Subject: Remote-controlled lizard for next year's range

Hello,

We need a lifelike crawling lizard with its own handset, for children of six and up. It should look like a living animal as it crosses the floor: scaly, black with an orange tail, its legs working as it travels and its tail swinging in the turns. The handset is green. We plan 100,000 sets a year.

With its tail straight, the lizard must fit a space 400 mm long and 210 mm wide, legs moving, and be no taller than 60 mm, so that it can run under sofas. For small hands, the handset should stay within 95 x 50 x 22 mm. Lizard and handset together, with cells, may weigh 320 g.

It should do at least 0.2 m/s on hard floors, go forward and back, and steer left and right while moving. Children won't aim the handset, so it has to work from 8 m away in any direction, also from behind furniture.

Our listing will state 3 V and 2.4 W for the lizard. It must run on cells that any supermarket sells, and play for 45 minutes on a set. Use is indoors and dry.

Children will lift it by the tail, hold a leg while it runs, and push it off tables. None of that may break it. The set must pass IEC 62115, including its rules on access to the cells.

Our aim is a works cost of 8 euros a set without cells, at the volume above. How you make it, and who supplies what, is up to you.

Regards

The designer's answer:

**What the brief comes down to**

I allow 220 g for the lizard and 35 g for the handset. The lizard then weighs 2.2 N. The hard cases are a held leg, which can stall a motor, a lift by the tail, and a fall. Sizes below are from the snout (y) and the floor (z).

**Moving like a lizard at 0.2 m/s**

1. *Hidden wheels carry it, and the legs only paddle.* Legs that really walk must lift as well as swing, which roughly doubles the joints and doesn't suit 8 euros. Two 28 mm wheels stand at y = 166 and a castor under the jaw. The toes pass 2 mm above the floor and the belly 4 mm.

2. *One motor for each wheel.* A single motor with a castor that turns the toy only in reverse is cheaper, but can't steer going forward. A drive motor plus a steering motor needs two motors anyway, and two different mechanisms. Two equal trains use the same gear moulds twice.

3. *Cells below, motors above, all lengthwise.* 2.4 W at 3 V is 0.8 A, so 45 minutes take 0.6 Ah. That calls for two AA cells rather than AAA. Their bay ends at z = 21.8; the size 130 motors fill z = 22.3 to 42.4, and the back tops out at 51. Two motors end to end across the trunk would need 2 x 36.7 = 73 mm, in a trunk 76 mm wide at its base that curves in above. So they lie side by side, and a crown gear turns each drive through 90 degrees.

**From 8,000 rpm to a wheel and a leg**

4. *Ratio.* 27/8 x 35/10 x 36/10 = 42.5. The wheel turns at 188 rpm: π x 28 mm x 188/60 s = 0.28 m/s.

5. *Torque.* At 70 % efficiency a wheel gets 0.6 x 42.5 x 0.7 = 18 mN·m running and 74 stalled. Rolling drag of a tenth of the weight takes 1.5 mN·m a wheel, and 1 N of leg friction on a 3 mm crank another 3. Floor grip can't stall the motors: that would take 2 x 74/14 = 10.6 N, and the toy weighs 2.2 N.

6. *Gears.* Module 0.5, with acetal running on nylon in every mesh. The crown and middle gears run on plain steel pins and the axles in plastic holes, because ball bearings don't fit the cost.

7. *Leg drive.* A crank pin 3 mm off each wheel's centre slides a rod, which works a 12 mm lever on both legs of its side. They swing asin(3/12) = 14.5 degrees each way, in opposite directions, at 3 Hz. A separate leg motor would add cost and current.

8. *A held leg.* The rod then takes 74/3 = 25 N at mid stroke. That puts 25 x 7.2 = 180 N·mm on the 2 mm axle at its bearing, or 229 MPa, and 321 MPa at the 35 N reached 45 degrees from the end. C10C steel can yield from about 250, so even steel axles rely on the clutch named below, which brings this to 78 MPa. A held hind leg also bends the nylon rod, 3 by 6.3 mm, sideways just ahead of its elbow: 25 x 15.5 = 388 N·mm, or 41 MPa. Near the ends of the stroke the rod takes more, so each drive needs a slip clutch: see the weak spots.

**A tail to swing and be lifted by**

9. A soft one-piece tail would be cheaper, but would bend rather than swing. I use nine sections on upright pivots. The root swings 37 degrees each way, each later joint 12. Each of the eight hinges has a 1.5 mm steel pin pressed through one section's nose, held in the floor and roof of the section before. The toy's weight shears it at 2.2/1.77 = 1.2 MPa at most, which is little for steel. Jerks, and the plastic that holds the pin over only 1.3 mm at the floor, are still to be worked out.

**Control from behind the sofa**

10. Infrared is cheaper but needs a clear view, so the link is 2.4 GHz radio. A step-up converter holds the logic at 3.3 V while starting motors pull the cells down. A 1.1 A resettable fuse and a slide switch sit in the supply.

11. The handset has two rockers and three keys over one silicone mat. Three LR44 cells take a bay 22 mm long and give 4.5 V, which a regulator brings down. AAA cells would be heavier and take much of the board's room.

**Making 100,000 a year**

- Shells, doors, legs, eyes and tail: injection moulded, in coloured plastic, so the tail needs no paint. Most shell walls are 1.5 mm, and most towers and ribs have 0.6 degrees of draft or more. Scales fade out on steep flanks, where they would lock in the mould.
- Gearbox, gears, wheels, castor and rods: moulded acetal and nylon. Tyres: moulded TPE.
- Half axles and kingpin: cold headed from wire, which forms collar and head without chips.
- Cell contacts: stamped from spring strip.
- Key mat: pressed silicone on bought carbon pills.
- Bought: motors, switch, lamps, connectors, pins, inserts and 26 tapping screws of 2.2 mm.

**Leads**

Motors, supply and eye lamps plug into the main board with three different connector series, so only the two equal eye lamps can be swapped, which does no harm. No lead enters a moving leg or the tail.

**Assembly and service**

1. Stack axles, motors, gears and middle wall in the right gearbox half; close it with three screws, then press on the wheels.
2. Fit contacts, insert and switch to the belly, then the gearbox. Drop the rods over the crank pins; a funnel in each finds its pin.
3. Set legs and tail root on their posts, then fit the board.
4. Close eyes, lamps and castor into the head; screw it to the belly and plug in the leads.
5. Lower the back and screw it on from below.
6. Add the tail sections, pressing each pin in from below.
7. Build the handset face down, from keys to rear shell.
8. Fit cells and doors. Seven screws from below free the back for repair.

**Check against the brief**

- Length 400 mm: met, 355 mm.
- Width 210 mm: met, 185 mm at the legs' widest swing.
- Height 60 mm: met, under 52 mm.
- Handset 95 x 50 x 22 mm: met, 85 x 41 x 20 mm with a rocker tilted.
- Mass 320 g: met on estimate. The budget is 255 g; a piece-by-piece sum gives about 274 g.
- Speed 0.2 m/s: 0.28 m/s by calculation at 3 V; to be tested on worn cells.
- Forward, back and steering: met by the two drives.
- Tail swinging in the turns: to be tested, as nothing drives it; if it stays stiff, its hinges need more play.
- Colours: met, with black shells, orange tail and green handset.
- Supermarket cells: met, with AA and LR44.
- 3 V, 2.4 W: about 1.7 W by calculation; to be tested, as the drag is a guess. A motor takes 0.4 A with 18 mN·m at its wheel and 1 A stalled at 74, so crawling, at 1.5 + 3 = 4.5 mN·m, takes 0.4 - 0.6 x 13.5/56 = 0.26 A. Two motors then take 1.6 W, and the electronics add about 0.1 W.
- 45 minutes, and 8 m: to be tested.
- Held leg: missed, as a rod or an axle can yield.
- Lift by the tail, falls: to be tested. Ribs in the cell bay stop the cells before they can crush a contact.
- IEC 62115: to be tested. Both doors have captive screws.
- 8 euros: not costed; quotes for moulds, parts and assembly must settle it. Shared gears, plain bearings, standard motors and coloured plastics serve it.

Weak spots, all still open:

- Nothing keeps the two sides in step, so the legs drift in phase and the child corrects the course. The buyer must be asked whether that will do; if not, each wheel needs a sensor, so that the board can even out their speeds.
- A stalled motor may not trip the fuse, and can overheat. So the board, which has no current sensing yet, must read each motor's current, and cut off a motor that stays above 0.5 A: a fully loaded one takes 0.4 A, a stalled one 1 A. Starting takes as much as a stall, so tests must set the delay.
- Rod force rises above 25 N near the ends of the stroke, and moist nylon has little margin beside the elbow. With the crank 45 degrees from the end it is 25/sin 45° = 35 N, or 58 MPa; moist nylon yields near 45. Each axle gear must slip on its hub at about 18 mN·m, at some cost. A held leg then puts 18/3/sin 45° = 8.5 N on the rod here, and closer to the end the rod's flex takes up what is left of the stroke. Still to be worked out are the clutch's spring, its fit within the 4.7 mm of the gear's hub, and whether its torque holds as the nylon wears and takes up moisture.
- Play at the pivots can let the toes sag 1.5 to 1.7 mm of their 2 mm. The hubs need closer bores, or the soles more height.
- Button cells are a swallowing hazard, and rely on the screwed door. It must stay shut in drop tests with the cells in, or get a second screw.

The model below has neither the slipping axle gears nor the motor cut-off. Its release waits for both and their tests, for the door's test and for the other open points above.

design.py (build123d, millimetres) builds the pieces and their assembly, and ends with product, the parts list, where each made piece names the folder of its shop programs. Its other words: bodies: what moves as one, the first standing still; joins: how the copies of a body hold; joints: a tree, each at 0 in the pose drawn; holds_by: the pair that keeps a setting, or hand, or load; flexible: thin and springy; stops: copies that meet at the end of a range; loops: pins that close a linkage; couples: gears, screws, belts and cables; rolls: how it runs on the floor; cables: drawn only; order: each copy with the way it comes from, and how far; show: about six seconds of the product at work; along: threaded on before the wire is fixed; beside: lies by the product; bends: pressed aside as the other moves; yearly: how many are made in a year; spec: the ratings, loads, sizes and flows of such a product; drives: what moves each axis. Part 1 of 3:

FILE: design.py
"""Remote-controlled crawling lizard with its handset. Y runs from the snout to the tail, X to the lizard's left."""
import math
import random
from bisect import bisect
from functools import cache
from itertools import accumulate, pairwise

from build123d import *


ADD, CUT = Mode.ADD, Mode.SUBTRACT
SIDES = (1, -1)  # left, right
WALL = 1.5
THIN = 1.2  # inner walls and ribs
DRAFT, SHUT_OFF = 0.6, 3  # degrees, on walls and where the halves of a mould slide shut on each other
CORNER, THIN_CORNER = WALL / 2, THIN / 2  # inside radii where walls meet
LEAD_IN, LAND = 0.3, 0.6
SKIN_LEAN = 0.08  # the skin's slope at its rim

# ST2.2 tapping screws
SCREW_D, SCREW_L, LONG_SCREW_L, HIP_SCREW_L = 2.2, 6.5, 9.5, 16
PILOT_D, CLEAR_D, WELL_D, BOSS_D, TOWER_D = 1.75, 2.4, 4.7, 4.8, 7.2
SEAT, SINK_D = 1.5, 4.3  # the floor under a screw's head, and a countersink's mouth
WIDE_D = 2.8  # coarse clearance, for screws that stand far from what locates their piece

# Trunk: y, half width, top, fullness
TRUNK = [(62, 21.5, 43, 2.3), (72, 24, 45, 2.3), (84, 27.5, 47, 2.3), (100, 32.5, 49, 2.2), (118, 37, 51, 2.2), (136, 38, 51, 2.2),
         (152, 35.5, 49.5, 2.2), (168, 30.5, 46, 2.2), (184, 25.5, 41, 2.2), (200, 21, 36.5, 2.3), (215, 17, 33, 2.4), (229, 14, 29.5, 2.4)]
RIM_Z, NECK_Y, NECK_RAKE = 7, 66, 0.035
BACK_RIM = [(NECK_Y + 0.2 - 45 * NECK_RAKE, RIM_Z + 45), (NECK_Y + 0.2, RIM_Z), (69, RIM_Z), (71, 16), (76, 20.5), (95, 20.5), (104, 17), (109, RIM_Z),
            (175, RIM_Z), (179, 19), (186, 24), (223, 24), (226.5, 27), (227.5, 52)]  # side view, with the arches for legs and tail
FRINGE_Y, FRINGE_PITCH, FRINGE_RIBS, FRINGE_TOP = 111.5, 4.6, 14, 19
HIP_ROLLS, ROLL_W, ROLL_H = (201, 211, 220), 5, 0.9
FLANK_SPIKES = [(100.5, 17.5), (106.4, 10.5), (176.6, 9.5), (180.4, 17.5), (185, 21.5)]  # y, z: they stand on the rims of the legs' arches
RUMP_Y, RUMP_BEADS, BEAD_R = 224.6, [(0, 1.2), (3.6, 1.1), (6.8, 0.8)], 2  # the row of beads that ends the back: x and height
BACK_SCREWS, BACK_SCREW_Z = [(s * 25.5, y) for y in (112, 151) for s in SIDES], 23

# Head: y, half width, top or bottom, fullness
HEAD = [(10, 15.6, 27.5, 2.2), (18, 19.5, 33, 2.2), (30, 24, 39.5, 2.3), (44, 27.7, 44, 2.3), (55, 28.8, 46, 2.25), (61, 28, 46, 2.2), (68, 25, 44.5, 2.2)]
JAW = [(10, 16, 5.5, 3.6), (18, 20, 5, 4), (30, 24.5, 4.6, 4.2), (44, 28.2, 4.5, 4.4), (55, 29.3, 4.5, 4.4), (61, 28.4, 4.5, 4.4), (68, 25, 4.5, 4.4)]
SNOUT, MOUTH_FRONT, MOUTH_REAR, LIP_GAP, LIP_END = 9.5, 17, 11, 1, 36
BROW = [(10, 19, 20, 2.2, 27.5, 33, 2.8), (12.5, 28, 14, 2.9, 30, 38.5, 2.8), (14.5, 37, 12, 3, 32, 41, 2.8),
        (16.5, 46, 2, 2.9, 32.5, 41.8, 2.8), (15.3, 53, -20, 2.5, 34.5, 43.2, 2.8)]
CHEEK, CHEEK_TOP = [(24, 45), (38, 60.4), (38, 62), (24, 65.4)], (17.5, 60.5, 38.5)  # the great spike behind the jaw
WART = (29.6, 48)  # the small spike before it
EYE_AT, EYE_LOOKS, EYE_D, PUPIL_D, LID_D = (18.2, 31.6, 29.8), (0.87, -0.27, 0.42), 11.6, 5, (14.4, 16.4)
EYE_DEEP, EYE_CONE, LAMP_DEEP = 2.3, 31, 5.2  # a side core leaves this seat along X
PORE_Y, PORE_D, EAR_AT = 60.5, 2.6, (28.9, 46.5, 18.5)  # the pit in the nape, and the ear's hollow
HEAD_SCREWS = [(12.6, 20, 7), (46.4, 29, 12.5)]  # y, z of the joint, depth of the pilot
JAW_SCREWS, TONGUE_Z, TONGUE_Y, TONGUE_W, KEEL_TOP = [(s * 8, 55) for s in SIDES], 8, 51, 24, 18

# Left legs: x, y, heading, half width, base, top, fullness; toes: root, tip, top
ARM = [(22, 83.5, 72, 6.8, 6, 19, 2.4), (31, 87, 72, 7.2, 5, 19, 2.4), (41, 90, 92, 7.4, 3.5, 18, 2.4), (51, 87, 122, 7.5, 1, 15.5, 2.4),
       (59, 80, 135, 7.7, 0.5, 12.5, 2.4), (65, 74, 137, 10.3, 0.5, 10, 2.8)]
FINGERS = [((57.5, 74), (55.5, 61), 8.4), ((62, 72), (65.5, 52.5), 9), ((66.5, 72.5), (79, 54.5), 8.6), ((69, 75.5), (87.5, 63), 9), ((66.5, 81), (82, 79.5), 8.4)]
THIGH = [(16, 196, 98, 7.6, 6, 21, 2.4), (24, 194, 98, 9, 6, 22, 2.4), (31, 191.5, 89, 9.9, 5.5, 22.5, 2.4), (38, 190, 72, 10.6, 5, 22.5, 2.4),
         (44.8, 192.3, 48, 11.4, 5, 22, 2.4), (47.6, 199.3, 23, 10, 4.5, 20.5, 2.4), (46, 206.5, 3, 8.4, 3, 18.3, 2.4), (42.3, 214, -4, 7, 1.5, 16, 2.4),
         (39.3, 221, 3, 6, 0.5, 14.3, 2.4), (40, 226.7, 22, 6.4, 0.5, 13, 2.4), (43.5, 230.3, 36, 7.8, 0.5, 11.5, 2.6), (47.5, 232.8, 44, 9.6, 0.5, 10.2, 2.8)]
TOES = [((39.5, 230), (39, 240), 9), ((45.5, 234), (52.5, 250), 9.3), ((48, 233.5), (61, 243), 8.6), ((49, 231), (66.5, 233), 9.2), ((45.5, 227), (63, 225.5), 8.7)]
SOLE_Z, LEG_Z, TOE_HALF, LEG_WALL = 2, 8.1, 3.3, 1.4
ARM_RIM, THIGH_RIM = [(37, LEG_Z), (55, SOLE_Z)], [(204, LEG_Z), (221, SOLE_Z)]  # the parting lines, along X and along Y
SHOULDER, HIP, LEVER = (6, 82), (16, 196), 12  # the shoulder's lever points out, the hip's in
POST_D, HUB_BORE, HUB_D, HUB_Z, HUB_TOP, END_PLAY, FLANGE_D = 5, 5.2, 8, 5.9, 14, 0.3, 6.8
POST_TOP, SPIGOT_H = HUB_TOP + END_PLAY, 1  # the posts of hips and tail go on into bosses of the back
POST_SOCKETS = (5.1, 5.1, 4.9)  # the tail's post places the back, and the hips' have room for shrinkage

# Tail: length from joint to joint, bend at the front joint, and half width, top and bottom at the rear
TAIL = [(47, 36, 10.3, 18.6, 3.8), (16.5, 9, 9.5, 17.2, 3.5), (15, 6, 8.7, 15.8, 3.2), (15, 5, 7.8, 14.3, 2.9), (11.5, 6, 6.9, 12.8, 2.6),
        (9, 6, 6.1, 11.3, 2.3), (8.5, 6, 5.3, 9.9, 2), (7.5, 8, 4.6, 8.5, 1.7), (15, 9, 1.9, 4.8, 1.6)]
TAIL_Y, TAIL_FULL, ROOT_SWING, RING_SWING, SCALED_SECTIONS = 211, 2.3, 37, 12, 8
ROOT = [(0, 9.6, 23, 2.3), (10, 11.1, 22, 2.3), (22, 10.9, 20, 2.3), (35, 10.45, 18.9, 2.3)]
ROOT_FOLDS, FOLD_H = [(5, -0.4, 20), (19, 0.15, 33)], 0.9  # two false rings on the root: start, height there, and end
TAIL_LAP, RING_STEP = 2.2, 0.11  # each section laps over the next joint; the next starts lower, by this share of its height
TAIL_WALL, TAIL_ROOF, TAIL_CAP, TAIL_SEAT, TAIL_PLAY, NOSE_L = 1.1, 2, 0.6, 1.3, 0.15, 1.9
TAIL_PINS = (14, 12, 12, 10, 8, 8, 6, 6)  # lengths of the hinge pins, DIN 1475
HIP_POSTS = [(HIP[0], HIP[1]), (-HIP[0], HIP[1]), (0, TAIL_Y)]
LUG_W, LUG_L, STOP_D, STOP_R = 1.6, 8.5, 3, 7.5  # the root's lug swings between two studs of the belly

# Belly and cell bay
BELLY_Z, FLOOR_Z, BELLY_END = 4, 5.5, 219
AA_D, AA_L, AA_X, BAY_Y = 14.3, 50.3, 7.3, 121.5  # IEC R6
LR44_D, LR44_L = 11.6, 5.4  # IEC LR44
STRIP, FOLD_R, LEAF_W, LEAF_L, LEAF_TIP = 0.2, 0.8, 5, 5.8, 1.5
TAG_W, TAG_L, TAG_HOLE, TAG_EYE, TAG_PLAY, BARB = 3.3, 3.4, 1.2, 1.7, 0.03, 0.35  # TAG_L: what is bent down over the bay's wall
# A leaf is made with the open fold, and a cell pushes it back 1.2 at 3.7 N/mm: 1.6 N or more are left on an AA cell of 49.2, and on three LR44 of 5.0
FOLD, FOLD_OPEN, CREST, CONTACT_ROOM = 166, 160, 40, 2.8  # degrees in the bay and as made; from a contact's back to the cell
CELL_STOP, PLUS_STOP = 2.2, 3.4  # from a contact's back to the ribs that stop a cell's flat end, and an AA cell's shoulder
PLUS_RIB_X, PLUS_RIB_W = 4.9, 0.8  # the shoulder's rib stands this far outboard of the cell's axis
AA_BAY = dict(half=14.9, length=AA_L + 2 * CONTACT_ROOM, high=14.8, wall=WALL, plate=(11, 14.8), ledge=14.8 + WALL, cells=(AA_X, -AA_X))
LR44_BAY = dict(half=6.1, length=3 * LR44_L + 2 * CONTACT_ROOM, high=12, wall=THIN, plate=(9.5, 9), ledge=11.6, cells=(0,))
DOOR_LAP, DOOR_HEEL, DOOR_EAR, DOOR_TAB = 0.7, 2, 4.4, 6
DOOR_SCREW_D, DOOR_SCREW_L, NECK_D, NECK_L, INSERT_D, INSERT_L = 2, 6, 1.4, 3, 3, 4  # captive M2 screws (IEC 62115) in brass inserts
RETAINER_D, RETAINER_BORE, RETAINER_T = 4, 1.6, 0.5
BAY_TOP = FLOOR_Z + AA_BAY["high"] + WALL
SWITCH_AT, SWITCH_Z, SWITCH_SCREWS = (-28.5, 131.5), 8, 18
SWITCH_W, SWITCH_L, SWITCH_H, SWITCH_PITCH, SWITCH_THROW, KNOB_W, KNOB_H = 6.7, 12.7, 6.4, 4.7, 2.2, 3.9, 5  # SS-12D10
BOARD_W, BOARD_Y, BOARD_AT, BOARD_Z, BOARD_T, BOARD_R = 22, (50, 108), 82, 30.5, 1, 2
# JST sockets of three series, so that no lead fits the wrong one: poles, pitch, length, front and back, height alone and with the plug
EH = dict(poles=2, pitch=2.5, long=7.5, ys=(-2.2, 1.6), high=6, mated=8.1)
PH = dict(poles=4, pitch=2, long=9.9, ys=(-2.8, 1.7), high=6, mated=8)
ZH = dict(poles=2, pitch=1.5, long=4.5, ys=(-2.2, 1.3), high=4.5, mated=5.6)
SOCKETS = {"supply": ((0, 104), EH), "motors": ((0, 96.5), PH), "left eye": ((5, 77), ZH), "right eye": ((-5, 77), ZH)}
BOARD_SCREWS, BOARD_RESTS = [(s * 7, 104) for s in SIDES], [(s * 8, 64) for s in SIDES]

# Running gear
WHEEL_D, RIM_D, WHEEL_X, WHEEL_W, AXLE_D, AXLE_X, CRANK_R, CRANK_D = 28, 24, 12.7, 4.8, 2, (0.3, 16.3), 3, 2.5
BEAD_W, BEAD_H, STRETCH = 1.2, 0.5, 0.3  # the rim's bead, and how far the tyre is stretched
TYRE_WINDOW = 25.4  # leaves 1 mm round the stretched tyre
ROLLER_D, ROLLER_W, TRAIL = 12, 3, 6.5
CASTOR_Y, CASTOR_WELL, CASTOR_ROOF, FORK_Z, FORK_W, FORK_TOP = 29.5, 26.6, 17.4, (12.6, 14.4), 8, 17
KINGPIN_Z, KINGPIN_L, KINGPIN_HEAD = 13.4, 18, 1.2
PIN_D, GEAR_PIN_L, GEAR_PIN_GRIP = 1.5, 22, 1.48
PIN_BORE, PIN_GRIP, PINION_BORE, AXLE_BORE = 1.6, 1.42, 1.95, 1.94  # a running fit, and three press fits on grooves or knurls
ROD_X, ROD_Z, ROD_SLOT, ROD_STOP_Y = (18, 21), (5.7, 7.5), 2.7, 131.5
ROD_TOP, YOKE_TOP, ROD_PLAY = 12, 23.4, 0.2  # a rod bears the 25 N of a stalled motor
MODULE, PRESSURE, BACKLASH, MESH_PLAY, SHIFT = 0.5, math.radians(20), 0.04, 0.03, 0.25
PINION_T, CROWN_T, SMALL_T, MIDDLE_T, AXLE_T = 8, 27, 10, 35, 36
RATIO = CROWN_T / PINION_T * MIDDLE_T / SMALL_T * AXLE_T / SMALL_T
AXLE, CROWN = (166, WHEEL_D / 2), (160.5, 32.3)  # y, z
MOTOR_X, MOTOR_Y = 8.35, 148.5
MOTOR_L, MOTOR_D, MOTOR_FLATS, MOTOR_NOSE, MOTOR_HEEL = 25, 20.1, 15.1, (6.15, 1.7), (10, 2.3)  # size 130, with its two bosses
GATE_AT, GATE_D, GATE_PAD_D = (3.4, 0), 1.6, 2  # the large gears are gated on their webs, clear of all that they rub on
WEB_X, CASE_X, COLLAR_X = 0.7, 12.3, 9.7
MIDDLE_FACE, AXLE_FACE, GEAR_HUB, HUB_NOSE_D, COLLAR_D = (1.5, 3.9), (5.6, 8.4), (4.4, 9.1), 3.6, 3.2
CASE_SCREWS, CASE_LUG = [(118.2, 38), (173.3, 37.4), (179.6, 15)], 7.5  # y, z
CASE_EARS, EAR_T, EAR_SPIGOT = [(113.4, 28.5), (186, 15)], 2.4, 3.8  # y, z of the seat
EAR_FLOAT = (0.8, 0)  # the rear ear places the gearbox; the front one's holes are slots, so much longer than wide

# Handset: X along it, Y up, Z toward the thumbs
HANDSET_W, HANDSET_H, HANDSET_R, FRONT_Z, REAR_Z = 85, 41, 4.5, 6.5, -10.5
HANDSET_WALL, LAP, LAP_H = 2, 0.95, 1.1
HANDSET_AT, HANDSET_TURN = (-114.5, 153.5), 39  # it stands beside the lizard
PANEL_RIM, PANEL_DEPTH = 3, 0.4
DIMPLES, DIMPLE_D = [(s * 36.8, -14.6) for s in SIDES], 2.2
KEYS, KEY_D, KEY_FLANGE, LAMP = [(-6.5, 8.5), (6.5, 8.5), (0, 0.5)], 6.8, 0.7, (0, 8.5)
ROCKERS, ROCKER_L, ROCKER_W = [((-26, 7.5), 90), ((26, 6), 0)], 15, 6.4
ROCKER_ARM, KEY_Z, KEY_TRAVEL, PAD_Z, MAT_T, DOME_PRESS = 4.6, 3.6, 0.7, 0.4, 0.8, 0.2
HANDSET_SCREWS = [(s * 35, y) for y in (13, -13) for s in SIDES]
PAD_HOLE, MAT_PEGS = BOSS_D + 0.2, [(s * 16, 13) for s in SIDES]
PAD_W, PAD_Y, LR44_Y, SUPPLY_PAD = 79, (-4, 17.5), -11.5, (17, -1.5)
PILL_D, PILL_T = 3, 0.5

# Scales: pitch and height
TRUNK_SCALE, NECK_SCALE, HEAD_SCALE, LEG_SCALE, TAIL_SCALE, FINE_SCALE, SCALE_RISE = 5.6, 3.9, 3.5, 3.6, 4, 2.9, 0.12
TOE_SCALE, ROLL_SCALE, SCUTE_STEP = 2.6, 2.1, 1.9
SCUTE = [1.5 - 0.7j, 1.5 + 0.7j, 0.75j, -1.5 + 0.7j, -1.5 - 0.7j, -0.75j]  # toes and brows carry one row of these plates
SCALE_LIMIT = 0.17  # on flanks steeper than this the scales fade out, so that the shells leave their moulds


# ---------------------------------------------------------------- features

def both(x, y):
    return [(s * x, y) for s in SIDES]


def posts(places, d, z0, z1, mode=ADD, draft=DRAFT, on=Plane.XY):
    """Round bosses or cored holes, d across at z0, that narrow toward z1."""
    for x, y in places:
        plane = Plane(on.from_local_coords((x, y, z0)), on.x_dir, on.z_dir * (z1 - z0))
        high, lean = abs(z1 - z0), math.tan(math.radians(draft))
        add(Solid.make_cone(d / 2, d / 2 - high * lean, high, plane) if draft else Solid.make_cylinder(d / 2, high, plane), mode=mode)


def holes(places, d, z0, z1, on=Plane.XY):
    posts(places, d, z0, z1, CUT, 0, on)


def slot(at, d, more, z0, z1, mode=CUT):
    """A hole that is so much longer along Y than it is wide."""
    with BuildSketch(Plane.XY.offset(z0)) as plan:
        with Locations(at):
            SlotCenterToCenter(more, d, rotation=90) if more else Circle(d / 2)
    extrude(plan.sketch, amount=z1 - z0, mode=mode)


def pilots(places, mouth, end, on=Plane.XY):
    """Cored holes for tapping screws."""
    posts(places, PILOT_D + 0.05, mouth, end, CUT, DRAFT, on)


def lead_ins(places, d, mouth, way, on=Plane.XY):
    """Chamfers the mouths of bores that run this way from them."""
    posts(places, d + 2 * LEAD_IN, mouth, mouth + way * (LEAD_IN + 0.1), CUT, 45, on)


def block(xs, ys, z0, z1, mode=ADD, draft=DRAFT, r=0, on=Plane.XY):
    """A rib, pad or pocket that has its full size at z0 and narrows toward z1; r rounds its corners."""
    with BuildSketch(on.offset(z0)) as plan:
        with Locations((sum(xs) / 2, sum(ys) / 2)):
            size = abs(xs[1] - xs[0]), abs(ys[1] - ys[0])
            RectangleRounded(*size, r) if r else Rectangle(*size)
    extrude(plan.sketch, amount=z1 - z0, taper=draft, mode=mode)


def about(middle, size):
    return middle - size / 2, middle + size / 2


def level(candidates, at, axis=Axis.Z):
    """The edges that lie level at this place along the axis."""
    return candidates.filter_by(lambda edge: all(abs((edge @ t).dot(axis.direction) - at) < 0.01 for t in (0, 0.3, 1)))


def roots():
    """The edges in which the last feature meets what was there."""
    return edges(Select.NEW)


def bosses(places, d, top, floor, draft=DRAFT):
    """Posts, d across at the top, that stand on a floor with a rounded foot."""
    for at in places:
        posts([at], d, top, floor - 0.5, draft=-draft)
        fillet(roots(), CORNER)


def screw_wells(places, outside, joint, clear=CLEAR_D):
    """Wells in which screws go in from the outside face, and bear just under the joint."""
    way = math.copysign(1, joint - outside)
    posts(places, WELL_D, joint - way * SEAT, outside - way, CUT, -DRAFT)
    holes(places, clear, joint - way * 2 * SEAT, joint + way * 0.01)


def sunk_holes(places, outside, end):
    """Clearance holes for countersunk screws that go in from below."""
    posts(places, CLEAR_D, end, outside, CUT, -DRAFT)
    posts(places, SINK_D, outside, outside + (SINK_D - CLEAR_D) / 2 + 0.1, CUT, 45)


def side_view(points, xs, mode=ADD):
    """Extrudes an outline (y, z) from one x to the other."""
    with BuildSketch(Plane.YZ.offset(xs[0])) as outline:
        with BuildLine():
            Polyline(*points, close=True)
        make_face()
    extrude(outline.sketch, xs[1] - xs[0], dir=(1, 0, 0), mode=mode)


def turned(profile):
    """Revolves a half section (r, z) about Z."""
    with BuildSketch(Plane.XZ) as section:
        with BuildLine():
            Polyline(*profile, close=True)
        make_face()
    revolve(section.sketch, Axis.Z)


def mirrored(shape):
    return mirror(shape, Plane.YZ, mode=Mode.PRIVATE)


# ---------------------------------------------------------------- sculpting

def even(rows, count):
    """Rows at even steps, on curves that pass through the given ones and never overshoot them."""
    steps = [math.hypot(b[0] - a[0], b[1] - a[1], b[3] - a[3], b[5] - a[5]) for a, b in pairwise(rows)]
    rates = [[(v - u) / h for u, v in zip(a, b)] for (a, b), h in zip(pairwise(rows), steps)]
    slopes = [rates[0], *([2 * p * q / (p + q) if p * q > 0 else 0 for p, q in zip(a, b)] for a, b in pairwise(rates)), rates[-1]]
    run, out = [0, *accumulate(steps)], []
    for i in range(count):
        s = i * run[-1] / (count - 1)
        k = min(bisect(run, s), len(steps)) - 1
        t, h = (s - run[k]) / steps[k], steps[k]
        out.append([(1 + 2 * t) * (1 - t) ** 2 * a + t * (1 - t) ** 2 * h * p + t * t * (3 - 2 * t) * b + t * t * (t - 1) * h * q
                    for a, b, p, q in zip(rows[k], rows[k + 1], slopes[k], slopes[k + 1])])
    return out


def ahead(heading):
    """The level direction so many degrees from +Y toward +X."""
    return Vector(math.sin(math.radians(heading)), math.cos(math.radians(heading)))


def arch(x, y, heading, half, base, top, full):
    """An upright section on a flat base. full: 2 is an ellipse, 3 is fuller; both sides lean in, for draft."""
    high, lean = top - base, min(SKIN_LEAN * abs(top - base), half / 3)
    turns = [(math.cos(k * math.pi / 100), round(math.sin(k * math.pi / 100), 9) ** (2 / full)) for k in range(101)]
    fine = [complex((half - lean * rise) * math.copysign(abs(c) ** (2 / full), c), high * rise) for c, rise in turns]
    run = [0, *accumulate(abs(b - a) for a, b in pairwise(fine))]
    spots = [(bisect(run, run[-1] * k / 12) - 1, run[-1] * k / 12) for k in range(1, 12)]
    points = [fine[0], *(fine[i] + (fine[i + 1] - fine[i]) * (s - run[i]) / (run[i + 1] - run[i]) for i, s in spots), fine[-1]]
    points = [Vector(p.real, p.imag) for p in points]
    ways = [Vector(-lean, way * high).normalized() * (run[-1] / 12) for way in (1, -1)]
    outline = Wire([Edge.make_spline(points, ways, parameters=list(range(13)), scale=False), Edge.make_line(points[-1], points[0])])
    return Plane((x, y, base), x_dir=ahead(heading + 90), z_dir=-ahead(heading)) * outline


def dome(row, depth):
    """Rows that round off an end, so far beyond it."""
    x, y, heading, half, base, top, full = row
    places = [(f, Vector(x, y) + ahead(heading) * depth * (1 - f ** 1.8) ** 0.6) for f in (0.9, 0.78, 0.62, 0.45, 0.25)]
    return [(p.X, p.Y, heading, half * f, base, base + (top - base) * f, full) for f, p in places]


def sculpt(rows, wall=0, front=0, rear=0, count=14):
    """A smooth body through rows (x, y, heading, half width, base, top, fullness), with domes of the depths front and rear.
    With wall: the room inside it, which runs out through the base and through an end that has no dome."""
    if wall:
        inner = []
        for k, (x, y, heading, half, base, top, full) in enumerate(rows):
            a, b = rows[max(k - 1, 0)], rows[min(k + 1, len(rows) - 1)]
            step, way = math.dist(a[:2], b[:2]), math.copysign(1, top - base)
            p = Vector(x, y) + ahead(heading) * ((k == len(rows) - 1 and not rear) - (k == 0 and not front))
            inner.append((p.X, p.Y, heading, half - wall * math.hypot(1, (b[3] - a[3]) / step), base - way / 2,
                          top - way * wall * math.hypot(1, (b[5] - a[5]) / step), full))
        rows = inner
    rows = [*(dome(rows[0], wall - front)[::-1] if front else []), *rows, *(dome(rows[-1], rear - wall) if rear else [])]
    return Solid.make_loft([arch(*row) for row in even(rows, count)])


def spine(rows, base):
    """Rows (y, half width, top, fullness) of a body that lies along Y; base is a height, or gives one for each y."""
    return [(0, y, 0, half, base(y) if callable(base) else base, top, full) for y, half, top, full in rows]


def under(rim, plane=Plane.YZ):
    """All that lies below a rim, which is given as a side view."""
    (first, start), (last, end) = rim[0], rim[-1]
    outline = Wire.make_polygon([(u, v, -300) for u, v in [(first - 120, start), *rim, (last + 120, end), (last + 120, -60), (first - 120, -60)]])
    return plane * Solid.extrude(Face(outline), (0, 0, 600))


def pyramid(base, apex):
    return Solid(Shell([Face(Wire.make_polygon(side)) for side in [base, *((a, b, apex) for a, b in pairwise([*base, base[0]]))]]))


def trimmed(corners, way, limit):
    """What is left of a polygon short of a straight fence; its points are complex numbers."""
    left = []
    for a, b in pairwise([*corners, corners[0]]):
        s, t = (a / way).real - limit, (b / way).real - limit
        if s <= 0:
            left.append(a)
        if s * t < 0:
            left.append(a + (b - a) * s / (s - t))
    return left


def scales(face, pitch, keep=lambda p: True, row=False):
    """Raised scales that pack a face, as (a point of the face, their outlines, their faces). pitch gives their size at a point; row: only along its crest.
    On steep flanks they get lower, so that each leaves the mould."""
    surface, dice = face.geom_adaptor(), random.Random(1)
    u0, u1, v0, v1 = surface.Bounds()
    spot = lambda u, v: Vector(surface.Value(u, v))
    border = [tuple(edge @ (k / n)) for edge in face.edges() for n in [math.ceil(edge.length)] for k in range(n + 1)]
    seeds = []
    tries = [(dice.uniform(u0, u1), dice.uniform(v0, v1)) for _ in range(int(25 * face.area / pitch(face.center()) ** 2))]
    for u, v in [((u0 + u1) / 2, v0 + (v1 - v0) * k / 400) for k in range(401)] if row else tries:
        p = spot(u, v)
        at, size = tuple(p), pitch(p)
        if all(math.dist(at, s[0]) > (SCUTE_STEP if row else 0.78 * size) for s in seeds) and all(math.dist(at, b) > 0.4 * size for b in border):
            seeds.append((at, u, v))
    outlines, faces, inside = [], [], None
    for at, u, v in seeds:
        p = Vector(at)
        du, dv, size = (spot(u + 1e-4, v) - p) * 1e4, (spot(u, v + 1e-4) - p) * 1e4, pitch(p)
        normal = du.cross(dv).normalized() * math.copysign(1, du.cross(dv).Z)
        if normal.Z < SCALE_LIMIT or not keep(p) or not face.is_inside(p, 0.01):
            continue
        frame, inside = Plane(p, du, normal), inside or p
        across, along = frame.x_dir, frame.y_dir
        flat = lambda q: complex(q.dot(across), q.dot(along))
        cell = SCUTE if row else [0.66 * size * complex(math.cos(k * math.pi / 3), math.sin(k * math.pi / 3)) for k in range(6)]
        fences = [(s[0], 0.5, 0.14) for s in seeds if 0 < math.dist(at, s[0]) < 2 * size] + [(b, 1, 0.35) for b in border if math.dist(at, b) < size]
        for other, share, gap in fences:  # each scale ends half way to its neighbours
            way = flat(Vector(other) - p)
            cell = trimmed(cell, way / abs(way), abs(way) * share - gap)
        while len(cell) > 4 and (short := min((abs(cell[k] - cell[k - 1]), k) for k in range(len(cell))))[0] < 0.27 * size:
            cell.pop(short[1])

        def on_skin(c):
            a, b, e, f = u, v, flat(du), flat(dv)
            for _ in range(4):
                miss = c - flat(spot(a, b) - p)
                a, b = a + (miss / f).imag / (e / f).imag, b + (miss / e).imag / (f / e).imag
            return spot(a, b)

        corners, middle = [on_skin(c) for c in cell], sum(cell) / len(cell)
        middle += flat(Vector(0, 0, 1)) * 0.2 * size * (1 - normal.Z)
        sag = sum((corner - p).dot(normal) for corner in corners) / len(corners)
        for rise in (sag * (0.3 if row else 0.8) + SCALE_RISE * size * 0.85 ** k for k in range(9)):
            crown = [p + across * c.real + along * c.imag + normal * rise for c in (middle + (c - middle) * 0.72 for c in cell)]
            if all((corners[k] - corners[k - 1]).cross(crown[k - j] - corners[k - j]).normalized().Z > 0.06 for k in range(len(cell)) for j in (0, 1)):
                feet = [Edge.make_spline([corners[k - 1], on_skin((cell[k - 1] + cell[k]) / 2), corners[k]]) for k in range(len(cell))]
                if any((foot @ 0.5 - (foot @ 0 + foot @ 1) / 2).length > 0.3 for foot in feet):
                    break
                outlines.append(Wire(feet))
                faces += [Face(Wire.make_polygon(crown)), *(Face.make_surface_from_curves(foot, Edge.make_line(crown[k - 1], crown[k])) for k, foot in enumerate(feet))]
                break
    return inside, outlines, faces


def hide(solid, point):
    """The sculpted face that lies nearest to a point."""
    return min(solid.faces().filter_by(GeomType.BSPLINE), key=lambda face: face.distance_to(point))


def scaled(solid, skins):
    """The solid, with the scales of these skins raised on their faces."""
    plain, textured = solid.faces(), []
    for inside, outlines, faces in (skin for skin in skins if skin[1]):
        host = hide(solid, inside)
        plain.remove(host)
        textured += [host.make_holes(outlines), *faces]
    return Part([Solid(Shell([*plain, *textured]))])


# ---------------------------------------------------------------- back

TRUNK_ROWS = spine(TRUNK, RIM_Z - 1)


@cache
def trunk_at(y):
    """Half width, top and fullness of the trunk."""
    a, b = next((a, b) for a, b in pairwise(even(TRUNK_ROWS, 100)) if b[1] >= y)
    return [a[k] + (b[k] - a[k]) * (y - a[1]) / (b[1] - a[1]) for k in (3, 5, 6)]


def fringe_rib(side, y):
    half = trunk_at(y)[0]
    return Solid.make_loft([Wire.make_ellipse(3, 1.75, Plane((side * half, y, RIM_Z - 0.5))), Wire.make_ellipse(1.3, 1.2, Plane((side * (half - 3.7), y, FRINGE_TOP)))])


def on_trunk(y, x=None, z=None):
    """The height of the skin at x, or its half width at z."""
    half, top, full = trunk_at(y)
    outline = arch(0, y, 0, half, RIM_Z - 1, top, full).edges().filter_by(GeomType.BSPLINE)[0]
    skin = [outline @ (k / 400) for k in range(401)]
    return min(skin, key=lambda p: abs(p.X - x)).Z if z is None else abs(min(skin, key=lambda p: abs(p.Z - z)).X)


def flank_spike(side, y, z):
    foot, tip = ((side * (on_trunk(y, z=z + up) - sunk), y, z + up) for up, sunk in ((-1, 0.2), (8, 1.4)))
    return Solid.make_loft([Wire.make_ellipse(2.2, 1.7, Plane(foot)), Wire.make_ellipse(0.9, 0.8, Plane(tip))])


def hip_roll(middle):
    steps = [(middle - ROLL_W / 2, -0.4), (middle, ROLL_H), (middle + ROLL_W / 2, -0.4)]
    return Solid.make_loft([arch(0, y, 0, half + rise, RIM_Z, top + rise, full) for y, rise in steps for half, top, full in [trunk_at(y)]])


def rear_bosses(top, mode):
    """They prop the posts of hips and tail, and keep the hubs down."""
    with BuildPart(mode=Mode.PRIVATE) as boss:
        posts([(0, 0)], FLANGE_D, POST_TOP, top, draft=-DRAFT)
    add([Pos(x, y) * Rot(0, 0, 180 * (x < 0)) * boss.part for x, y in HIP_POSTS], mode=mode)


@cache
def back_shell():
    arch_z, rib_x = BACK_RIM[-3][1], (ROD_X[0] + 0.3, ROD_X[1] + 0.2)
    keepers = [(BACK_SCREWS[0][1], ROD_TOP + ROD_PLAY), (AXLE[0], YOKE_TOP + ROD_PLAY)]  # y, z of the ribs that hold the leg rods down
    with BuildPart() as room:
        add(sculpt(TRUNK_ROWS, WALL, count=16))
        block(about(0, 2 * HIP[0]), about(HIP[1], THIN), arch_z + 0.5, 45, CUT, -DRAFT)  # ribs tie the three rear bosses together
        fillet(roots().sort_by(SortBy.LENGTH)[-2:], CORNER)
        block(about(0, THIN), (HIP[1], TAIL_Y), arch_z + 1, 45, CUT, -DRAFT)
        for side in SIDES:
            for (y, z), out in zip(keepers, (BACK_SCREWS[0][0] - 1.5, 30)):
                block((side * rib_x[0], side * out), about(y, THIN), max(z, BACK_SCREW_Z + 0.6), 48, CUT, -DRAFT)
            fillet(roots().sort_by(SortBy.LENGTH)[-2:], CORNER)
        posts(BACK_SCREWS, BOSS_D, BACK_SCREW_Z, 45, CUT, -DRAFT)
        rear_bosses(45, CUT)
    with BuildPart() as back:
        add(sculpt(TRUNK_ROWS, count=16))
        add([hip_roll(y) for y in HIP_ROLLS])
        add([fringe_rib(side, FRINGE_Y + k * FRINGE_PITCH) for k in range(FRINGE_RIBS) for side in SIDES])
        add([flank_spike(side, *at) for at in FLANK_SPIKES for side in SIDES])
        for x, high in RUMP_BEADS:
            with Locations(*{(side * x, RUMP_Y, on_trunk(RUMP_Y, x) + high - BEAD_R) for side in SIDES}):
                Sphere(BEAD_R, rotation=(0, 90, 0))
        add(under(BACK_RIM), mode=CUT)
        add(room.part, mode=CUT)
        rear_bosses(arch_z, ADD)
        for side in SIDES:
            block((side * (rib_x[0] + 0.15), side * (rib_x[1] - 0.15)), about(keepers[0][0], THIN - 0.25), keepers[0][1], BACK_SCREW_Z + 0.6, draft=-DRAFT)
        pilots(BACK_SCREWS, BACK_SCREW_Z, BACK_SCREW_Z + 9.5)
        for at, socket, end in zip(HIP_POSTS, POST_SOCKETS, (arch_z - 1, arch_z - 1, arch_z + 6)):
            holes([at], socket, POST_TOP, POST_TOP + SPIGOT_H)
            pilots([at], POST_TOP + SPIGOT_H, end)
    return back.part


@cache
def back_skin():
    pitch = lambda p: NECK_SCALE + (TRUNK_SCALE - NECK_SCALE) * max(1 - ((p.Y - 130) / 65) ** 2, 0)
    bands = [*HIP_ROLLS, *((a + b) / 2 for a, b in pairwise(HIP_ROLLS))]
    return [scales(hide(back_shell(), (0, 130, 60)), pitch), *(scales(hide(back_shell(), (0, y, trunk_at(y)[1] + ROLL_H)), lambda p: ROLL_SCALE) for y in bands)]


def make_back():
    return scaled(back_shell(), back_skin())


# ---------------------------------------------------------------- head

def mouth(y):
    return MOUTH_FRONT + (MOUTH_REAR - MOUTH_FRONT) * y / NECK_Y


EYE_BACK = EYE_D - 2 * EYE_DEEP * math.tan(math.radians(EYE_CONE))
HEAD_ROWS = spine(HEAD, lambda y: mouth(y) - 1.4)
HEAD_RIM = [(-4, mouth(-4)), (NECK_Y + 30, mouth(NECK_Y + 30))]
JAW_RIM = [(-4, mouth(-4) - LIP_GAP), (LIP_END, mouth(LIP_END)), (NECK_Y - 0.5, mouth(NECK_Y - 0.5)), (NECK_Y, 0)]


def eye_plane(side):
    """The eye's seat; Z looks out."""
    looks = Vector(side * EYE_LOOKS[0], *EYE_LOOKS[1:]).normalized()
    return Plane((side * EYE_AT[0], *EYE_AT[1:]), Vector(0, 0, 1).cross(looks), looks)


def eye_disc(side, d, out):
    """A disc that lies like the eyelid's rim, so far out along X."""
    return Face(Wire.make_circle(d / 2, eye_plane(side).offset(0.8))).moved(Pos(side * out, 0, 0))


def eye_seat(side, mode, play=0.06):
    posts([(0, 0)], EYE_D + play - 2 * LAMP_DEEP * math.tan(math.radians(EYE_CONE)), -LAMP_DEEP, 2.2, mode, -EYE_CONE, eye_plane(side))


def behind_head(inset):
    """All behind the head's raked rear wall."""
    return Solid.make_box(120, 30, 80, Plane((-60, NECK_Y - inset + 0.2, RIM_Z - 6), (1, 0, 0), (0, -NECK_RAKE, 1)))


def neck_opening(mode):
    """The board passes here."""
    block(about(0, 30), about(NECK_Y - 1, 9), RIM_Z, BOARD_Z + 6, mode, draft=3)


@cache
def head_shell():
    with BuildPart() as room:
        add(sculpt(HEAD_ROWS, WALL, front=SNOUT, count=20))
        add([pyramid([(s * 23, 51.5, 8), (s * 34, 60.8, 8), (s * 23, 63.7, 8)], (s * 17, 59.5, 32.5)) for s in SIDES])
        add(behind_head(WALL), mode=CUT)
        for y, z, _ in HEAD_SCREWS:
            posts([(0, y)], BOSS_D, z, 50, CUT, -DRAFT)
        posts([(0, CASTOR_Y)], 2.6, KINGPIN_Z + KINGPIN_L + KINGPIN_HEAD, 50, CUT, -DRAFT)  # the castor turns on the point of its kingpin under this stud
    with BuildPart() as head:
        add(sculpt(HEAD_ROWS, front=SNOUT, count=20))
        brow = sculpt(BROW, front=4, rear=3.5, count=14)
        add([brow, brow.mirror(Plane.YZ)])
        for side in SIDES:
            add(pyramid([(side * x, y, 9) for x, y in CHEEK], (side * CHEEK_TOP[0], *CHEEK_TOP[1:])))
            add(Solid.make_cone(3.6, 1, 4.5, Plane((side * WART[0], WART[1], mouth(WART[1]) - 0.5))))
            loft([eye_disc(side, LID_D[0], 0), eye_disc(side, LID_D[1], -6)])  # eyelid
        add([under(HEAD_RIM), behind_head(0)], mode=CUT)
        add(room.part, mode=CUT)
        neck_opening(CUT)
        for side in SIDES:
            eye_seat(side, CUT)
        posts([(0, PORE_Y)], PORE_D, HEAD[5][2] - 0.5, 50, CUT, -10)
        posts(both(EAR_AT[0] + 1.4, EAR_AT[1]), 7, EAR_AT[2], EAR_AT[2] + 10, CUT, -2)
        for y, z, deep in HEAD_SCREWS:
            pilots([(0, y)], z, z + deep)
    return head.part


@cache
def head_skin():
    off_eyes = lambda p: math.dist((abs(p.X), p.Y, p.Z), EYE_AT) > EYE_D / 2 + 5
    x, y, *_, top, _ = BROW[2]
    brows = [scales(hide(head_shell(), (side * x, y, top + 1)), lambda p: TOE_SCALE, row=True) for side in SIDES]
    return [scales(hide(head_shell(), (0, 45, 50)), lambda p: HEAD_SCALE * min(0.75 + p.Y / 120, 1), off_eyes), *brows]


def make_head():
    return scaled(head_shell(), head_skin())


def make_jaw():
    rows = spine(JAW, lambda y: mouth(y) + 1)
    with BuildPart() as room:
        add(sculpt(rows, WALL, front=SNOUT, count=20))
    with BuildPart() as jaw:
        add(sculpt(rows, front=SNOUT, count=20))
        for side in SIDES:  # the floor under the cheek's spike ends in a land
            floor = pyramid([(side * x, y, 13.2) for x, y in CHEEK], (side * 24.5, 59, 7.2)) & under(JAW_RIM).moved(Pos(0, 0, -LAND))
            add([floor, Solid.extrude(floor.faces().sort_by(Axis.Z)[-1], (0, 0, 2 * LAND))])
        add(under(JAW_RIM), mode=Mode.INTERSECT)
        add(room.part, mode=CUT)
        castor, crown = [(0, CASTOR_Y)], KINGPIN_Z + KINGPIN_L - END_PLAY  # the castor's well and bearing
        posts(castor, CASTOR_WELL + 2 * THIN, CASTOR_ROOF + WALL, FLOOR_Z, draft=-2)
        fillet(roots(), CORNER)
        fillet(level(edges(), CASTOR_ROOF + WALL), CORNER + THIN)
        bosses(castor, BOSS_D + 0.4, crown, CASTOR_ROOF + WALL, draft=1)
        for y, z, _ in HEAD_SCREWS:
            posts([(0, y)], TOWER_D, z, FLOOR_Z + 0.4, draft=-1)
        posts(castor, CASTOR_WELL, CASTOR_ROOF, 0, CUT, -1)
        fillet(level(edges(Select.LAST), CASTOR_ROOF), CORNER)
        posts(castor, AXLE_D + 0.08, CASTOR_ROOF, crown, CUT, -DRAFT)
        for y, z, _ in HEAD_SCREWS:
            screw_wells([(0, y)], BELLY_Z, z)
        posts(JAW_SCREWS, TOWER_D, TONGUE_Z, FLOOR_Z, draft=-DRAFT)
        screw_wells(JAW_SCREWS, BELLY_Z, TONGUE_Z)
    return jaw.part


def make_eye():
    """The iris: a domed ring round the lamp that is the pupil."""
    with BuildPart() as eye:
        with BuildSketch(Plane.XZ):
            with BuildLine():
                bore = PUPIL_D / 2 + 0.03
                Polyline((bore, 1.7), (bore, -LAMP_DEEP), (EYE_BACK / 2, -LAMP_DEEP), (EYE_BACK / 2, -EYE_DEEP), (EYE_D / 2, 0), (EYE_D / 2, 0.6))
                RadiusArc((EYE_D / 2, 0.6), (bore, 1.7), -10)
            make_face()
        revolve(axis=Axis.Z)
    return eye.part


# ---------------------------------------------------------------- legs

def toe(root, tip, top):
    heading = math.degrees(math.atan2(tip[0] - root[0], tip[1] - root[1]))
    knuckle = (root[0] + tip[0]) / 2, (root[1] + tip[1]) / 2
    rows = [(*root, heading, TOE_HALF, 1, top, 2.8), (*knuckle, heading, TOE_HALF - 0.1, 1, top - 0.5, 2.8), (*tip, heading, TOE_HALF - 0.9, 1, top - 2, 2.8)]
    return sculpt(rows, rear=2.8, count=12)


def toe_hollow(root, tip, top):
    """The groove under a toe."""
    root, tip = Vector(root), Vector(tip)
    way = (tip - root).normalized()
    across = way.cross(Vector(0, 0, 1))
    plan = lambda z0, z1, w0, w1, short: Wire.make_polygon([p + across * s * w + Vector(0, 0, z) for p, w, z, s in
                                                            [(root + way * (short + 1), w0, z0, 1), (tip - way * short, w1, z1, 1), (tip - way * short, w1, z1, -1), (root + way * (short + 1), w0, z0, -1)]])
    return Solid.make_loft([plan(1.5, 1.5, 1.7, 1.1, 0), plan(top - 2, top - 3.6, 0.9, 0.5, 0.6)], ruled=True)


def hub(at):
    """The eye by which a leg or the tail turns on its post."""
    posts([at], HUB_D, LEG_Z, HUB_TOP)
    posts([at], HUB_D, LEG_Z, HUB_Z)


def hub_bore(at):
    posts([at], FLANGE_D + 0.6, HUB_TOP, 30, CUT, -DRAFT)
    posts([at], HUB_BORE, HUB_Z, HUB_TOP + 0.1, CUT)
    lead_ins([at], HUB_BORE, HUB_Z, 1)


def lever(at, way, wide):
    """The lever with the pin that the rod drives."""
    end = at[0] + way * LEVER
    block((at[0], end + way * 1.9), about(at[1], wide), LEG_Z, LEG_Z + 2.4, r=1.8)
    posts([(end, at[1])], CRANK_D, LEG_Z, ROD_Z[0] + 0.6, draft=0)
    posts([(end, at[1])], CRANK_D, ROD_Z[0] + 0.6, ROD_Z[0] + 0.2, draft=50)  # its point finds the slot


@cache
def arm_shell():
    rim = under(ARM_RIM, Plane.XZ)
    with BuildPart() as arm:
        add([body - rim for body in (sculpt(ARM, front=7.5, rear=4, count=20), *(toe(*t) for t in FINGERS))])
        add(sculpt(ARM, LEG_WALL, front=LEG_WALL + 2.6, rear=4, count=20), mode=CUT)
        add([toe_hollow(*t) for t in FINGERS], mode=CUT)
        hub(SHOULDER)
        lever(SHOULDER, 1, HUB_D - 1)
        block((SHOULDER[0], SHOULDER[0] + LEVER), about(SHOULDER[1], 2.4), LEG_Z + 1, HUB_TOP)  # this lever carries the leg, and has a rib
        hub_bore(SHOULDER)
    return arm.part


def rod_notch(mode):
    """The rod's elbow passes under the thigh here."""
    block((ROD_X[0] + 0.8, ROD_X[1] + 4.6), (HIP[1] - 15, HIP[1] - 6.2), LEG_Z - 0.5, ROD_TOP + 0.7, mode, draft=3)


@cache
def thigh_shell():
    rim = under(THIGH_RIM)
    with BuildPart() as leg:
        add([body - rim for body in (sculpt(THIGH, front=7, rear=4.5, count=28), *(toe(*t) for t in TOES))])
        add(sculpt(THIGH[1:], LEG_WALL, front=LEG_WALL + 2.6, rear=4.5, count=28), mode=CUT)
        add([toe_hollow(*t) for t in TOES], mode=CUT)
        rod_notch(CUT)
        hub(HIP)
        lever(HIP, -1, 3.8)
        hub_bore(HIP)
    return leg.part


def toe_skins(shell, toes):
    crests = [(0.4 * root[0] + 0.6 * tip[0], 0.4 * root[1] + 0.6 * tip[1], top) for root, tip, top in toes]
    return [scales(hide(shell, crest), lambda p: TOE_SCALE, row=True) for crest in crests]


@cache
def arm_skin():
    return [scales(hide(arm_shell(), (41, 90, 22)), lambda p: LEG_SCALE if p.Z > 12 or p.X < 52 else FINE_SCALE, lambda p: p.X > 22), *toe_skins(arm_shell(), FINGERS)]


@cache
def thigh_skin():
    return [scales(hide(thigh_shell(), (42, 191, 26)), lambda p: LEG_SCALE if p.Y < 222 else FINE_SCALE, lambda p: p.X > 21), *toe_skins(thigh_shell(), TOES)]


@cache
def make_front_left_leg():
    return scaled(arm_shell(), arm_skin())


def make_front_right_leg():
    return mirrored(make_front_left_leg())


@cache
def make_hind_left_leg():
    return scaled(thigh_shell(), thigh_skin())


def make_hind_right_leg():
    return mirrored(make_hind_left_leg())


# ---------------------------------------------------------------- tail: each section about its own front joint, lying along +Y

SWING_SIN, SWING_COS = math.sin(math.radians(RING_SWING)), math.cos(math.radians(RING_SWING))


def pin_foot(k):
    """The lower end of the pin in section k's mouth. It passes the floor and the next section's nose, and ends blind in the roof."""
    return TAIL[k][3] - TAIL_CAP - TAIL_PINS[k]


def mouth_floor(k):
    return pin_foot(k) + TAIL_SEAT


def mouth_half(k):
    """Half the width of section k's mouth; the flanks have leant in a little at the height of its floor."""
    return TAIL[k][2] - TAIL_WALL - 0.22 * (mouth_floor(k) - TAIL[k][4])


def nose_half(k):
    """Half the width of section k's nose, which stays clear of the mouth at the end of the swing."""
    return mouth_half(k - 1) * SWING_COS - TAIL_LAP * SWING_SIN - 2 * TAIL_PLAY


def nose_top(k):
    """The top of section k's nose. It bears on the roof while its pin is pressed in, so the room above it comes off the pin's seat there."""
    return TAIL[k - 1][3] - TAIL_ROOF - 2 * TAIL_PLAY


def tail_shoulders(k):
    """All ahead of the shoulders of section k, which end its swing."""
    wide = (TAIL[k - 1][2] - 0.8) * SWING_COS - TAIL_LAP * SWING_SIN
    middle, sweep = TAIL_LAP / SWING_COS + TAIL_PLAY, SWING_SIN / SWING_COS - TAIL_PLAY / wide
    plan = Wire.make_polygon([(0, middle), (12, middle + 12 * sweep), (12, -5), (-12, -5), (-12, middle + 12 * sweep)])
    return Solid.extrude(Face(plan).moved(Pos(0, -0.012 * mouth_floor(k - 1), 0)), (0, 0.24, 20))


def tail_rim(k):
    """The underside of section k: its nose rides on the floor of the one before it."""
    bottom = TAIL[k][4]
    if k == 0:
        return [(13, LEG_Z), (25, bottom)]
    swept = TAIL_LAP * SWING_COS + TAIL[k - 1][2] * SWING_SIN + TAIL_PLAY
    return [(swept, mouth_floor(k - 1) + TAIL_PLAY), (swept + 0.3, bottom)]


def socket_end(k):
    """How far forward the mouth of section k is hollow."""
    return tail_rim(k)[1][0] + 1 if k else TAIL[0][0] - 8


def tail_socket(k):
    """The mouth of section k and the hollow before it, which a side core forms."""
    length, _, _, top, _ = TAIL[k]
    deep, end = socket_end(k), length + TAIL_LAP
    section = lambda y, wide, floor, roof, less: arch(0, y, 0, wide - less, floor + less, roof - less, TAIL_FULL)
    wide, floor, roof = mouth_half(k), mouth_floor(k), top - TAIL_ROOF
    socket = Solid.make_loft([section(y, wide, floor, roof, (end - y) * 0.01) for y in (deep - 1.5 * (k == 0), end + 1)], ruled=True)
    if k == 0 or TAIL_PINS[k - 1] < 8:
        return socket
    wide, floor, roof = min(nose_half(k) - TAIL_WALL, wide - 0.4), max(tail_rim(k)[0][1] + TAIL_WALL, floor + 0.4), nose_top(k) - WALL
    return socket + Solid.make_loft([section(y, wide, floor, roof, (deep - y) * 0.012) for y in (NOSE_L, deep + 0.1)], ruled=True)


ROOT_ROWS = spine([*ROOT, (TAIL[0][0] + TAIL_LAP, *TAIL[0][2:4], TAIL_FULL)], lambda y: max(6 - y / 3, TAIL[0][4] - 0.5))


def root_fold(start, low, end):
    steps = [(start, low), (end, FOLD_H), (end + 0.6, -0.4)]
    rows = [(y, rise, next(row for row in even(ROOT_ROWS, 200) if row[1] >= y)) for y, rise in steps]
    return Solid.make_loft([arch(0, y, 0, row[3] + rise, TAIL[0][4] - 0.3, row[5] + rise, TAIL_FULL) for y, rise, row in rows], ruled=True)

@cache
def tail_shell(k):
    length, _, half, top, bottom = TAIL[k]
    tip = k == len(TAIL) - 1
    with BuildPart() as section:
        if k == 0:
            add([body - under(tail_rim(0)) for body in (sculpt(ROOT_ROWS, front=ROOT[0][1], count=18), *(root_fold(*fold) for fold in ROOT_FOLDS))])
            with BuildPart(mode=CUT):
                add(sculpt(ROOT_ROWS, WALL, front=ROOT[0][1], count=18))
                block(about(0, 40), (socket_end(0), length + 8), 0, 30, CUT, draft=-2)
                posts([(0, 0)], FLANGE_D + 3, HUB_TOP - WALL, 30, CUT, -DRAFT)
                block(about(0, LUG_W), (-12, 0), LEG_Z, 30, CUT, -DRAFT)
            block(about(0, LUG_W), (-LUG_L, 0), LEG_Z, HUB_Z + 0.1)
            hub((0, 0))
            hub_bore((0, 0))
        else:
            wide, high, low = TAIL[k - 1][2:]
            step, seat, nape = RING_STEP * (high - low), tail_rim(k)[0][1], nose_top(k)
            swell = [(TAIL_LAP + 0.4 * length, (wide + half) / 2 - 0.1, top + 0.5)] * (not tip)
            rows = [(TAIL_LAP - 0.3, wide - 0.4, high - step), *swell, (length + (-2.2 if tip else TAIL_LAP), half, top)]
            add(sculpt(spine([(*row, TAIL_FULL) for row in rows], bottom - 0.5), rear=2.2 * tip, count=14) - tail_shoulders(k))
            add(Solid.make_loft([arch(0, y, 0, nose_half(k), seat - 0.3, nape, TAIL_FULL) for y in (-NOSE_L - 1, tail_rim(k)[1][0])], ruled=True))
            add(under(tail_rim(k)), mode=CUT)
            add(Solid.make_box(40, 5, 30, Plane((-20, -NOSE_L - 5.15, bottom), (1, 0, 0), (0, 0.015, 1))), mode=CUT)
            holes([(0, 0)], PIN_GRIP, seat, high)
            lead_ins([(0, 0)], PIN_GRIP, seat, 1)
        if tip:
            block(about(0, 2.6), (5.2, length - 4), bottom - 0.5, bottom + 2.6, CUT, draft=8, r=1)
        else:
            add(tail_socket(k), mode=CUT)
            holes([(0, length)], PIN_BORE, bottom, top - TAIL_CAP)
            lead_ins([(0, length)], PIN_BORE, bottom, 1)
    return section.part


@cache
def tail_skin(k):
    length, _, half, _, _ = TAIL[k]
    crests = [length / 2 + TAIL_LAP] if k else [*(end - 4 for *_, end in ROOT_FOLDS), length - 4]
    return [scales(hide(tail_shell(k), (0, y, TAIL[k][3] + 3)), lambda p: min(TAIL_SCALE, half / 2), lambda p: k or p.Y > 10) for y in crests]


def make_tail(k):
    return scaled(tail_shell(k), tail_skin(k)) if k < SCALED_SECTIONS else tail_shell(k)


# ---------------------------------------------------------------- cell bays, doors and contacts: about the middle of the opening, cells along Y

def door_plan(bay, more):
    """The door's outline with its ear, so much larger."""
    with BuildSketch() as plan:
        with Locations((0, DOOR_HEEL / 2)):
            RectangleRounded(2 * (bay["half"] + DOOR_LAP + more), bay["length"] + DOOR_HEEL + 2 * (DOOR_LAP + more), 1 + more)
        with Locations(door_screw(bay)):
            Circle(3.2 + more)
            Rectangle(6.4 + 2 * more, DOOR_EAR, align=(Align.CENTER, Align.MIN))
    return plan.sketch


def door_screw(bay):
    return 0, -bay["length"] / 2 - DOOR_EAR


def tag_places(bay):
    """Two cells have both tags at the front and a bridge behind; one row has a tag at each end."""
    end = bay["length"] / 2
    return [(x, -end) for x in bay["cells"]] if len(bay["cells"]) > 1 else [(0, -end), (0, end)]


def bay_walls(bay):
    wall = bay["wall"]
    with BuildPart(mode=Mode.PRIVATE) as walls:
        extrude(door_plan(bay, 0.15 + wall).moved(Pos(0, 0, 0.5)), WALL + wall - 0.5)
        block(about(0, 2 * (bay["half"] + wall)), about(0, bay["length"] + 2 * wall + 0.4), 0.5, WALL + bay["high"] + wall)
        fillet(level(edges(), WALL + bay["high"] + wall).filter_by(Axis.Y), wall / 2 + wall)
        posts([door_screw(bay)], 2 * INSERT_D + 0.8, WALL, DOOR_SCREW_L + 2.4)
    return walls.part


def bay_room(bay):
    end, roof, ledge, (plate, tall) = bay["length"] / 2, WALL + bay["high"], WALL + bay["ledge"], bay["plate"]
    rear = [(0, end, 2 * AA_X + plate)] if len(bay["cells"]) > 1 else []
    with BuildPart(mode=Mode.PRIVATE) as room:
        extrude(door_plan(bay, 0.15).moved(Pos(0, 0, -1)), WALL + 1)
        block(about(0, 2 * bay["half"]), about(0, 2 * (end - CELL_STOP)), WALL, roof)
        fillet(level(edges(), roof).filter_by(Axis.Y), bay["wall"] / 2)
        for side in SIDES if rear else ():  # in a fall these ribs catch each cell by its shoulder, before its cap can crush the leaf
            block(about(side * (AA_X + PLUS_RIB_X), PLUS_RIB_W), (side * (end - PLUS_STOP), side * end), WALL, roof, CUT, -DRAFT)
        for x, y, wide in [(x, y, plate) for x, y in tag_places(bay)] + rear:
            out, over = math.copysign(1, y), roof + bay["wall"] + 0.1
            block(about(x, wide + 0.3), (y + out * 0.2, y - out * 1.15), WALL, WALL + tall)  # the contact's edges bite in this slot
            block(about(x, wide - 2), (y - out * 0.5, y - out * 3), WALL, roof)
            way_out = [(-1.6, WALL + tall - 0.5), (TAG_PLAY, WALL + tall - 0.5), (TAG_PLAY, ledge - 0.5), (0.53, ledge), (2, ledge), (2, over), (-1.6, over)]
            side_view([(y + out * u, z) for u, z in way_out], about(x, TAG_W + 1))  # its tag passes the roof, and is bent down over the end wall
        for d, deep in ((RETAINER_D + 0.3, WALL + RETAINER_T), (INSERT_D, WALL + RETAINER_T + INSERT_L), (CLEAR_D, DOOR_SCREW_L + 1.2)):
            posts([door_screw(bay)], d, 0, deep, draft=0)
        block(about(0, DOOR_TAB + 0.6), (end - 0.2, end + DOOR_HEEL + 4), WALL, WALL + 2.3, draft=0)  # the door's tab hooks in here
    return room.part


def make_door(bay):
    end = bay["length"] / 2 + DOOR_LAP + DOOR_HEEL
    with BuildPart() as door:
        extrude(door_plan(bay, 0), WALL)
        with BuildSketch(Plane.YZ):
            with BuildLine():
                Polyline((end - 2.1, WALL), (end, WALL), (end, WALL + 0.1), (end + 1.6, WALL + 0.1), (end + 2, WALL + 0.5), (end + 2, WALL + 1.5),
                         (end - 1.6, WALL + 1.5), close=True)
            make_face()
        extrude(amount=DOOR_TAB / 2, both=True)
        sunk_holes([door_screw(bay)], 0, WALL)
    return door.part


FOLD_Z, TAG_BEND = 0.3 + FOLD_R + STRIP, math.pi / 2 * (FOLD_R + STRIP / 2)


def tag_root(bay):
    """Where a contact's tag starts to bend."""
    return bay["ledge"] + TAG_PLAY - FOLD_R


def contact_edge(bay, leaves, end):
    """The left half of a contact's plate (x, z), from its lower edge to the end of its tag."""
    half, low, top = max(leaves) + bay["plate"][0] / 2, FOLD_Z + 1.8, bay["plate"][1] - 0.05
    barbed = [(half - 0.4, low), (half - 0.4, low + 1), (half + BARB, low + 1), (half + BARB, low + 1.6), (half - 0.1, low + 3), (half - 0.1, top)]
    return barbed + [(TAG_W / 2, top), (TAG_W / 2, end)]


def make_contact(bay, leaves=(0,), eye=True, fitted=True):
    """A plate with barbed edges; its leaves fold up from the lower edge, and press on the cells. Y points to the cell.
    Its tag, with an eye for the lead, is straight until the plate is fitted; then it is bent down outside the bay, and locks the plate in."""
    edge = contact_edge(bay, leaves, tag_root(bay) + (TAG_BEND + TAG_L) * (not fitted))
    with BuildPart() as contact:
        with BuildSketch(Plane.XZ):
            with BuildLine():
                Polyline(*edge, *((-x, z) for x, z in edge[::-1]), close=True)
            make_face()
        extrude(amount=-STRIP)
        if fitted:
            with BuildSketch(Plane.YZ):
                with BuildLine():
                    bends = [JernArc((y, tag_root(bay)), (0, 1), FOLD_R + y, 90) for y in (0, STRIP)]
                    flats = [PolarLine(bend @ 1, TAG_L, 180) for bend in bends]
                    Line(bends[0] @ 0, bends[1] @ 0)
                    Line(flats[0] @ 1, flats[1] @ 1)
                make_face()
            extrude(amount=TAG_W / 2, both=True)
        if eye and fitted:
            holes([(0, TAG_EYE - TAG_L - FOLD_R)], TAG_HOLE, bay["ledge"], bay["ledge"] + 1)
        elif eye:
            holes([(0, edge[-1][1] - TAG_EYE)], TAG_HOLE, -1, 1, Plane.XZ)
        with BuildSketch(Plane.YZ) as leaf:
            with BuildLine():
                skins = []
                for y, outer in ((0, FOLD_R + STRIP), (STRIP, FOLD_R)):
                    stem = Line((y, edge[0][1]), (y, FOLD_Z))
                    fold = JernArc(stem @ 1, stem % 1, outer, FOLD)
                    blade = PolarLine(fold @ 1, LEAF_L, direction=fold % 1)
                    crest = JernArc(blade @ 1, blade % 1, outer, CREST)
                    skins.append((stem @ 0, PolarLine(crest @ 1, LEAF_TIP, direction=crest % 1) @ 1))
                for a, b in zip(*skins):
                    Line(a, b)
            make_face()
        for x in leaves:
            extrude(leaf.sketch.moved(Pos(x, 0, 0)), LEAF_W / 2, both=True)
    return contact.part


def contact_places(bay):
    return [Pos(x, y, WALL) * Rot(0, 0, 180 * (y > 0)) for x, y in tag_places(bay)]


# ---------------------------------------------------------------- belly

BAY = Pos(0, BAY_Y, BELLY_Z)
SHOULDERS = both(*SHOULDER)
STOP_ANGLE = ROOT_SWING + math.degrees(math.asin((LUG_W + STOP_D) / 2 / STOP_R))
TAIL_STOPS = [tuple(Vector(0, TAIL_Y) - ahead(side * STOP_ANGLE) * STOP_R)[:2] for side in SIDES]
SWITCH_BACK = SWITCH_Z + SWITCH_H
MOTOR_END = MOTOR_Y - MOTOR_L
CRADLE_Y, CRADLE_H, CRADLE_X, HEEL_FOOT = (MOTOR_END - 1.6, MOTOR_Y + 1.5), 16, MOTOR_X + MOTOR_FLATS / 2 + 0.1, 0.7
STROKE, ELBOW_Y, ARM_RAIL = CRANK_R + 0.3, AXLE[0] + 16.6, (70, 98)


def tray(inset, z):
    """The trunk's outline from above, so far inside the skin."""
    front, flank = NECK_Y + 0.3 + inset / 2, range(76, 206, 10)
    side = [(trunk_at(front)[0] - inset, front), *((trunk_at(y)[0] - inset, y) for y in flank), (17.5 - inset, 207), (11 - inset * 0.6, BELLY_END - 2.5 - inset * 0.8)]
    points = [(x, y, z) for x, y in [*side, (0, BELLY_END - inset), *((-x, y) for x, y in side[::-1])]]
    return Wire([Edge.make_spline(points), Edge.make_line(points[-1], points[0])])
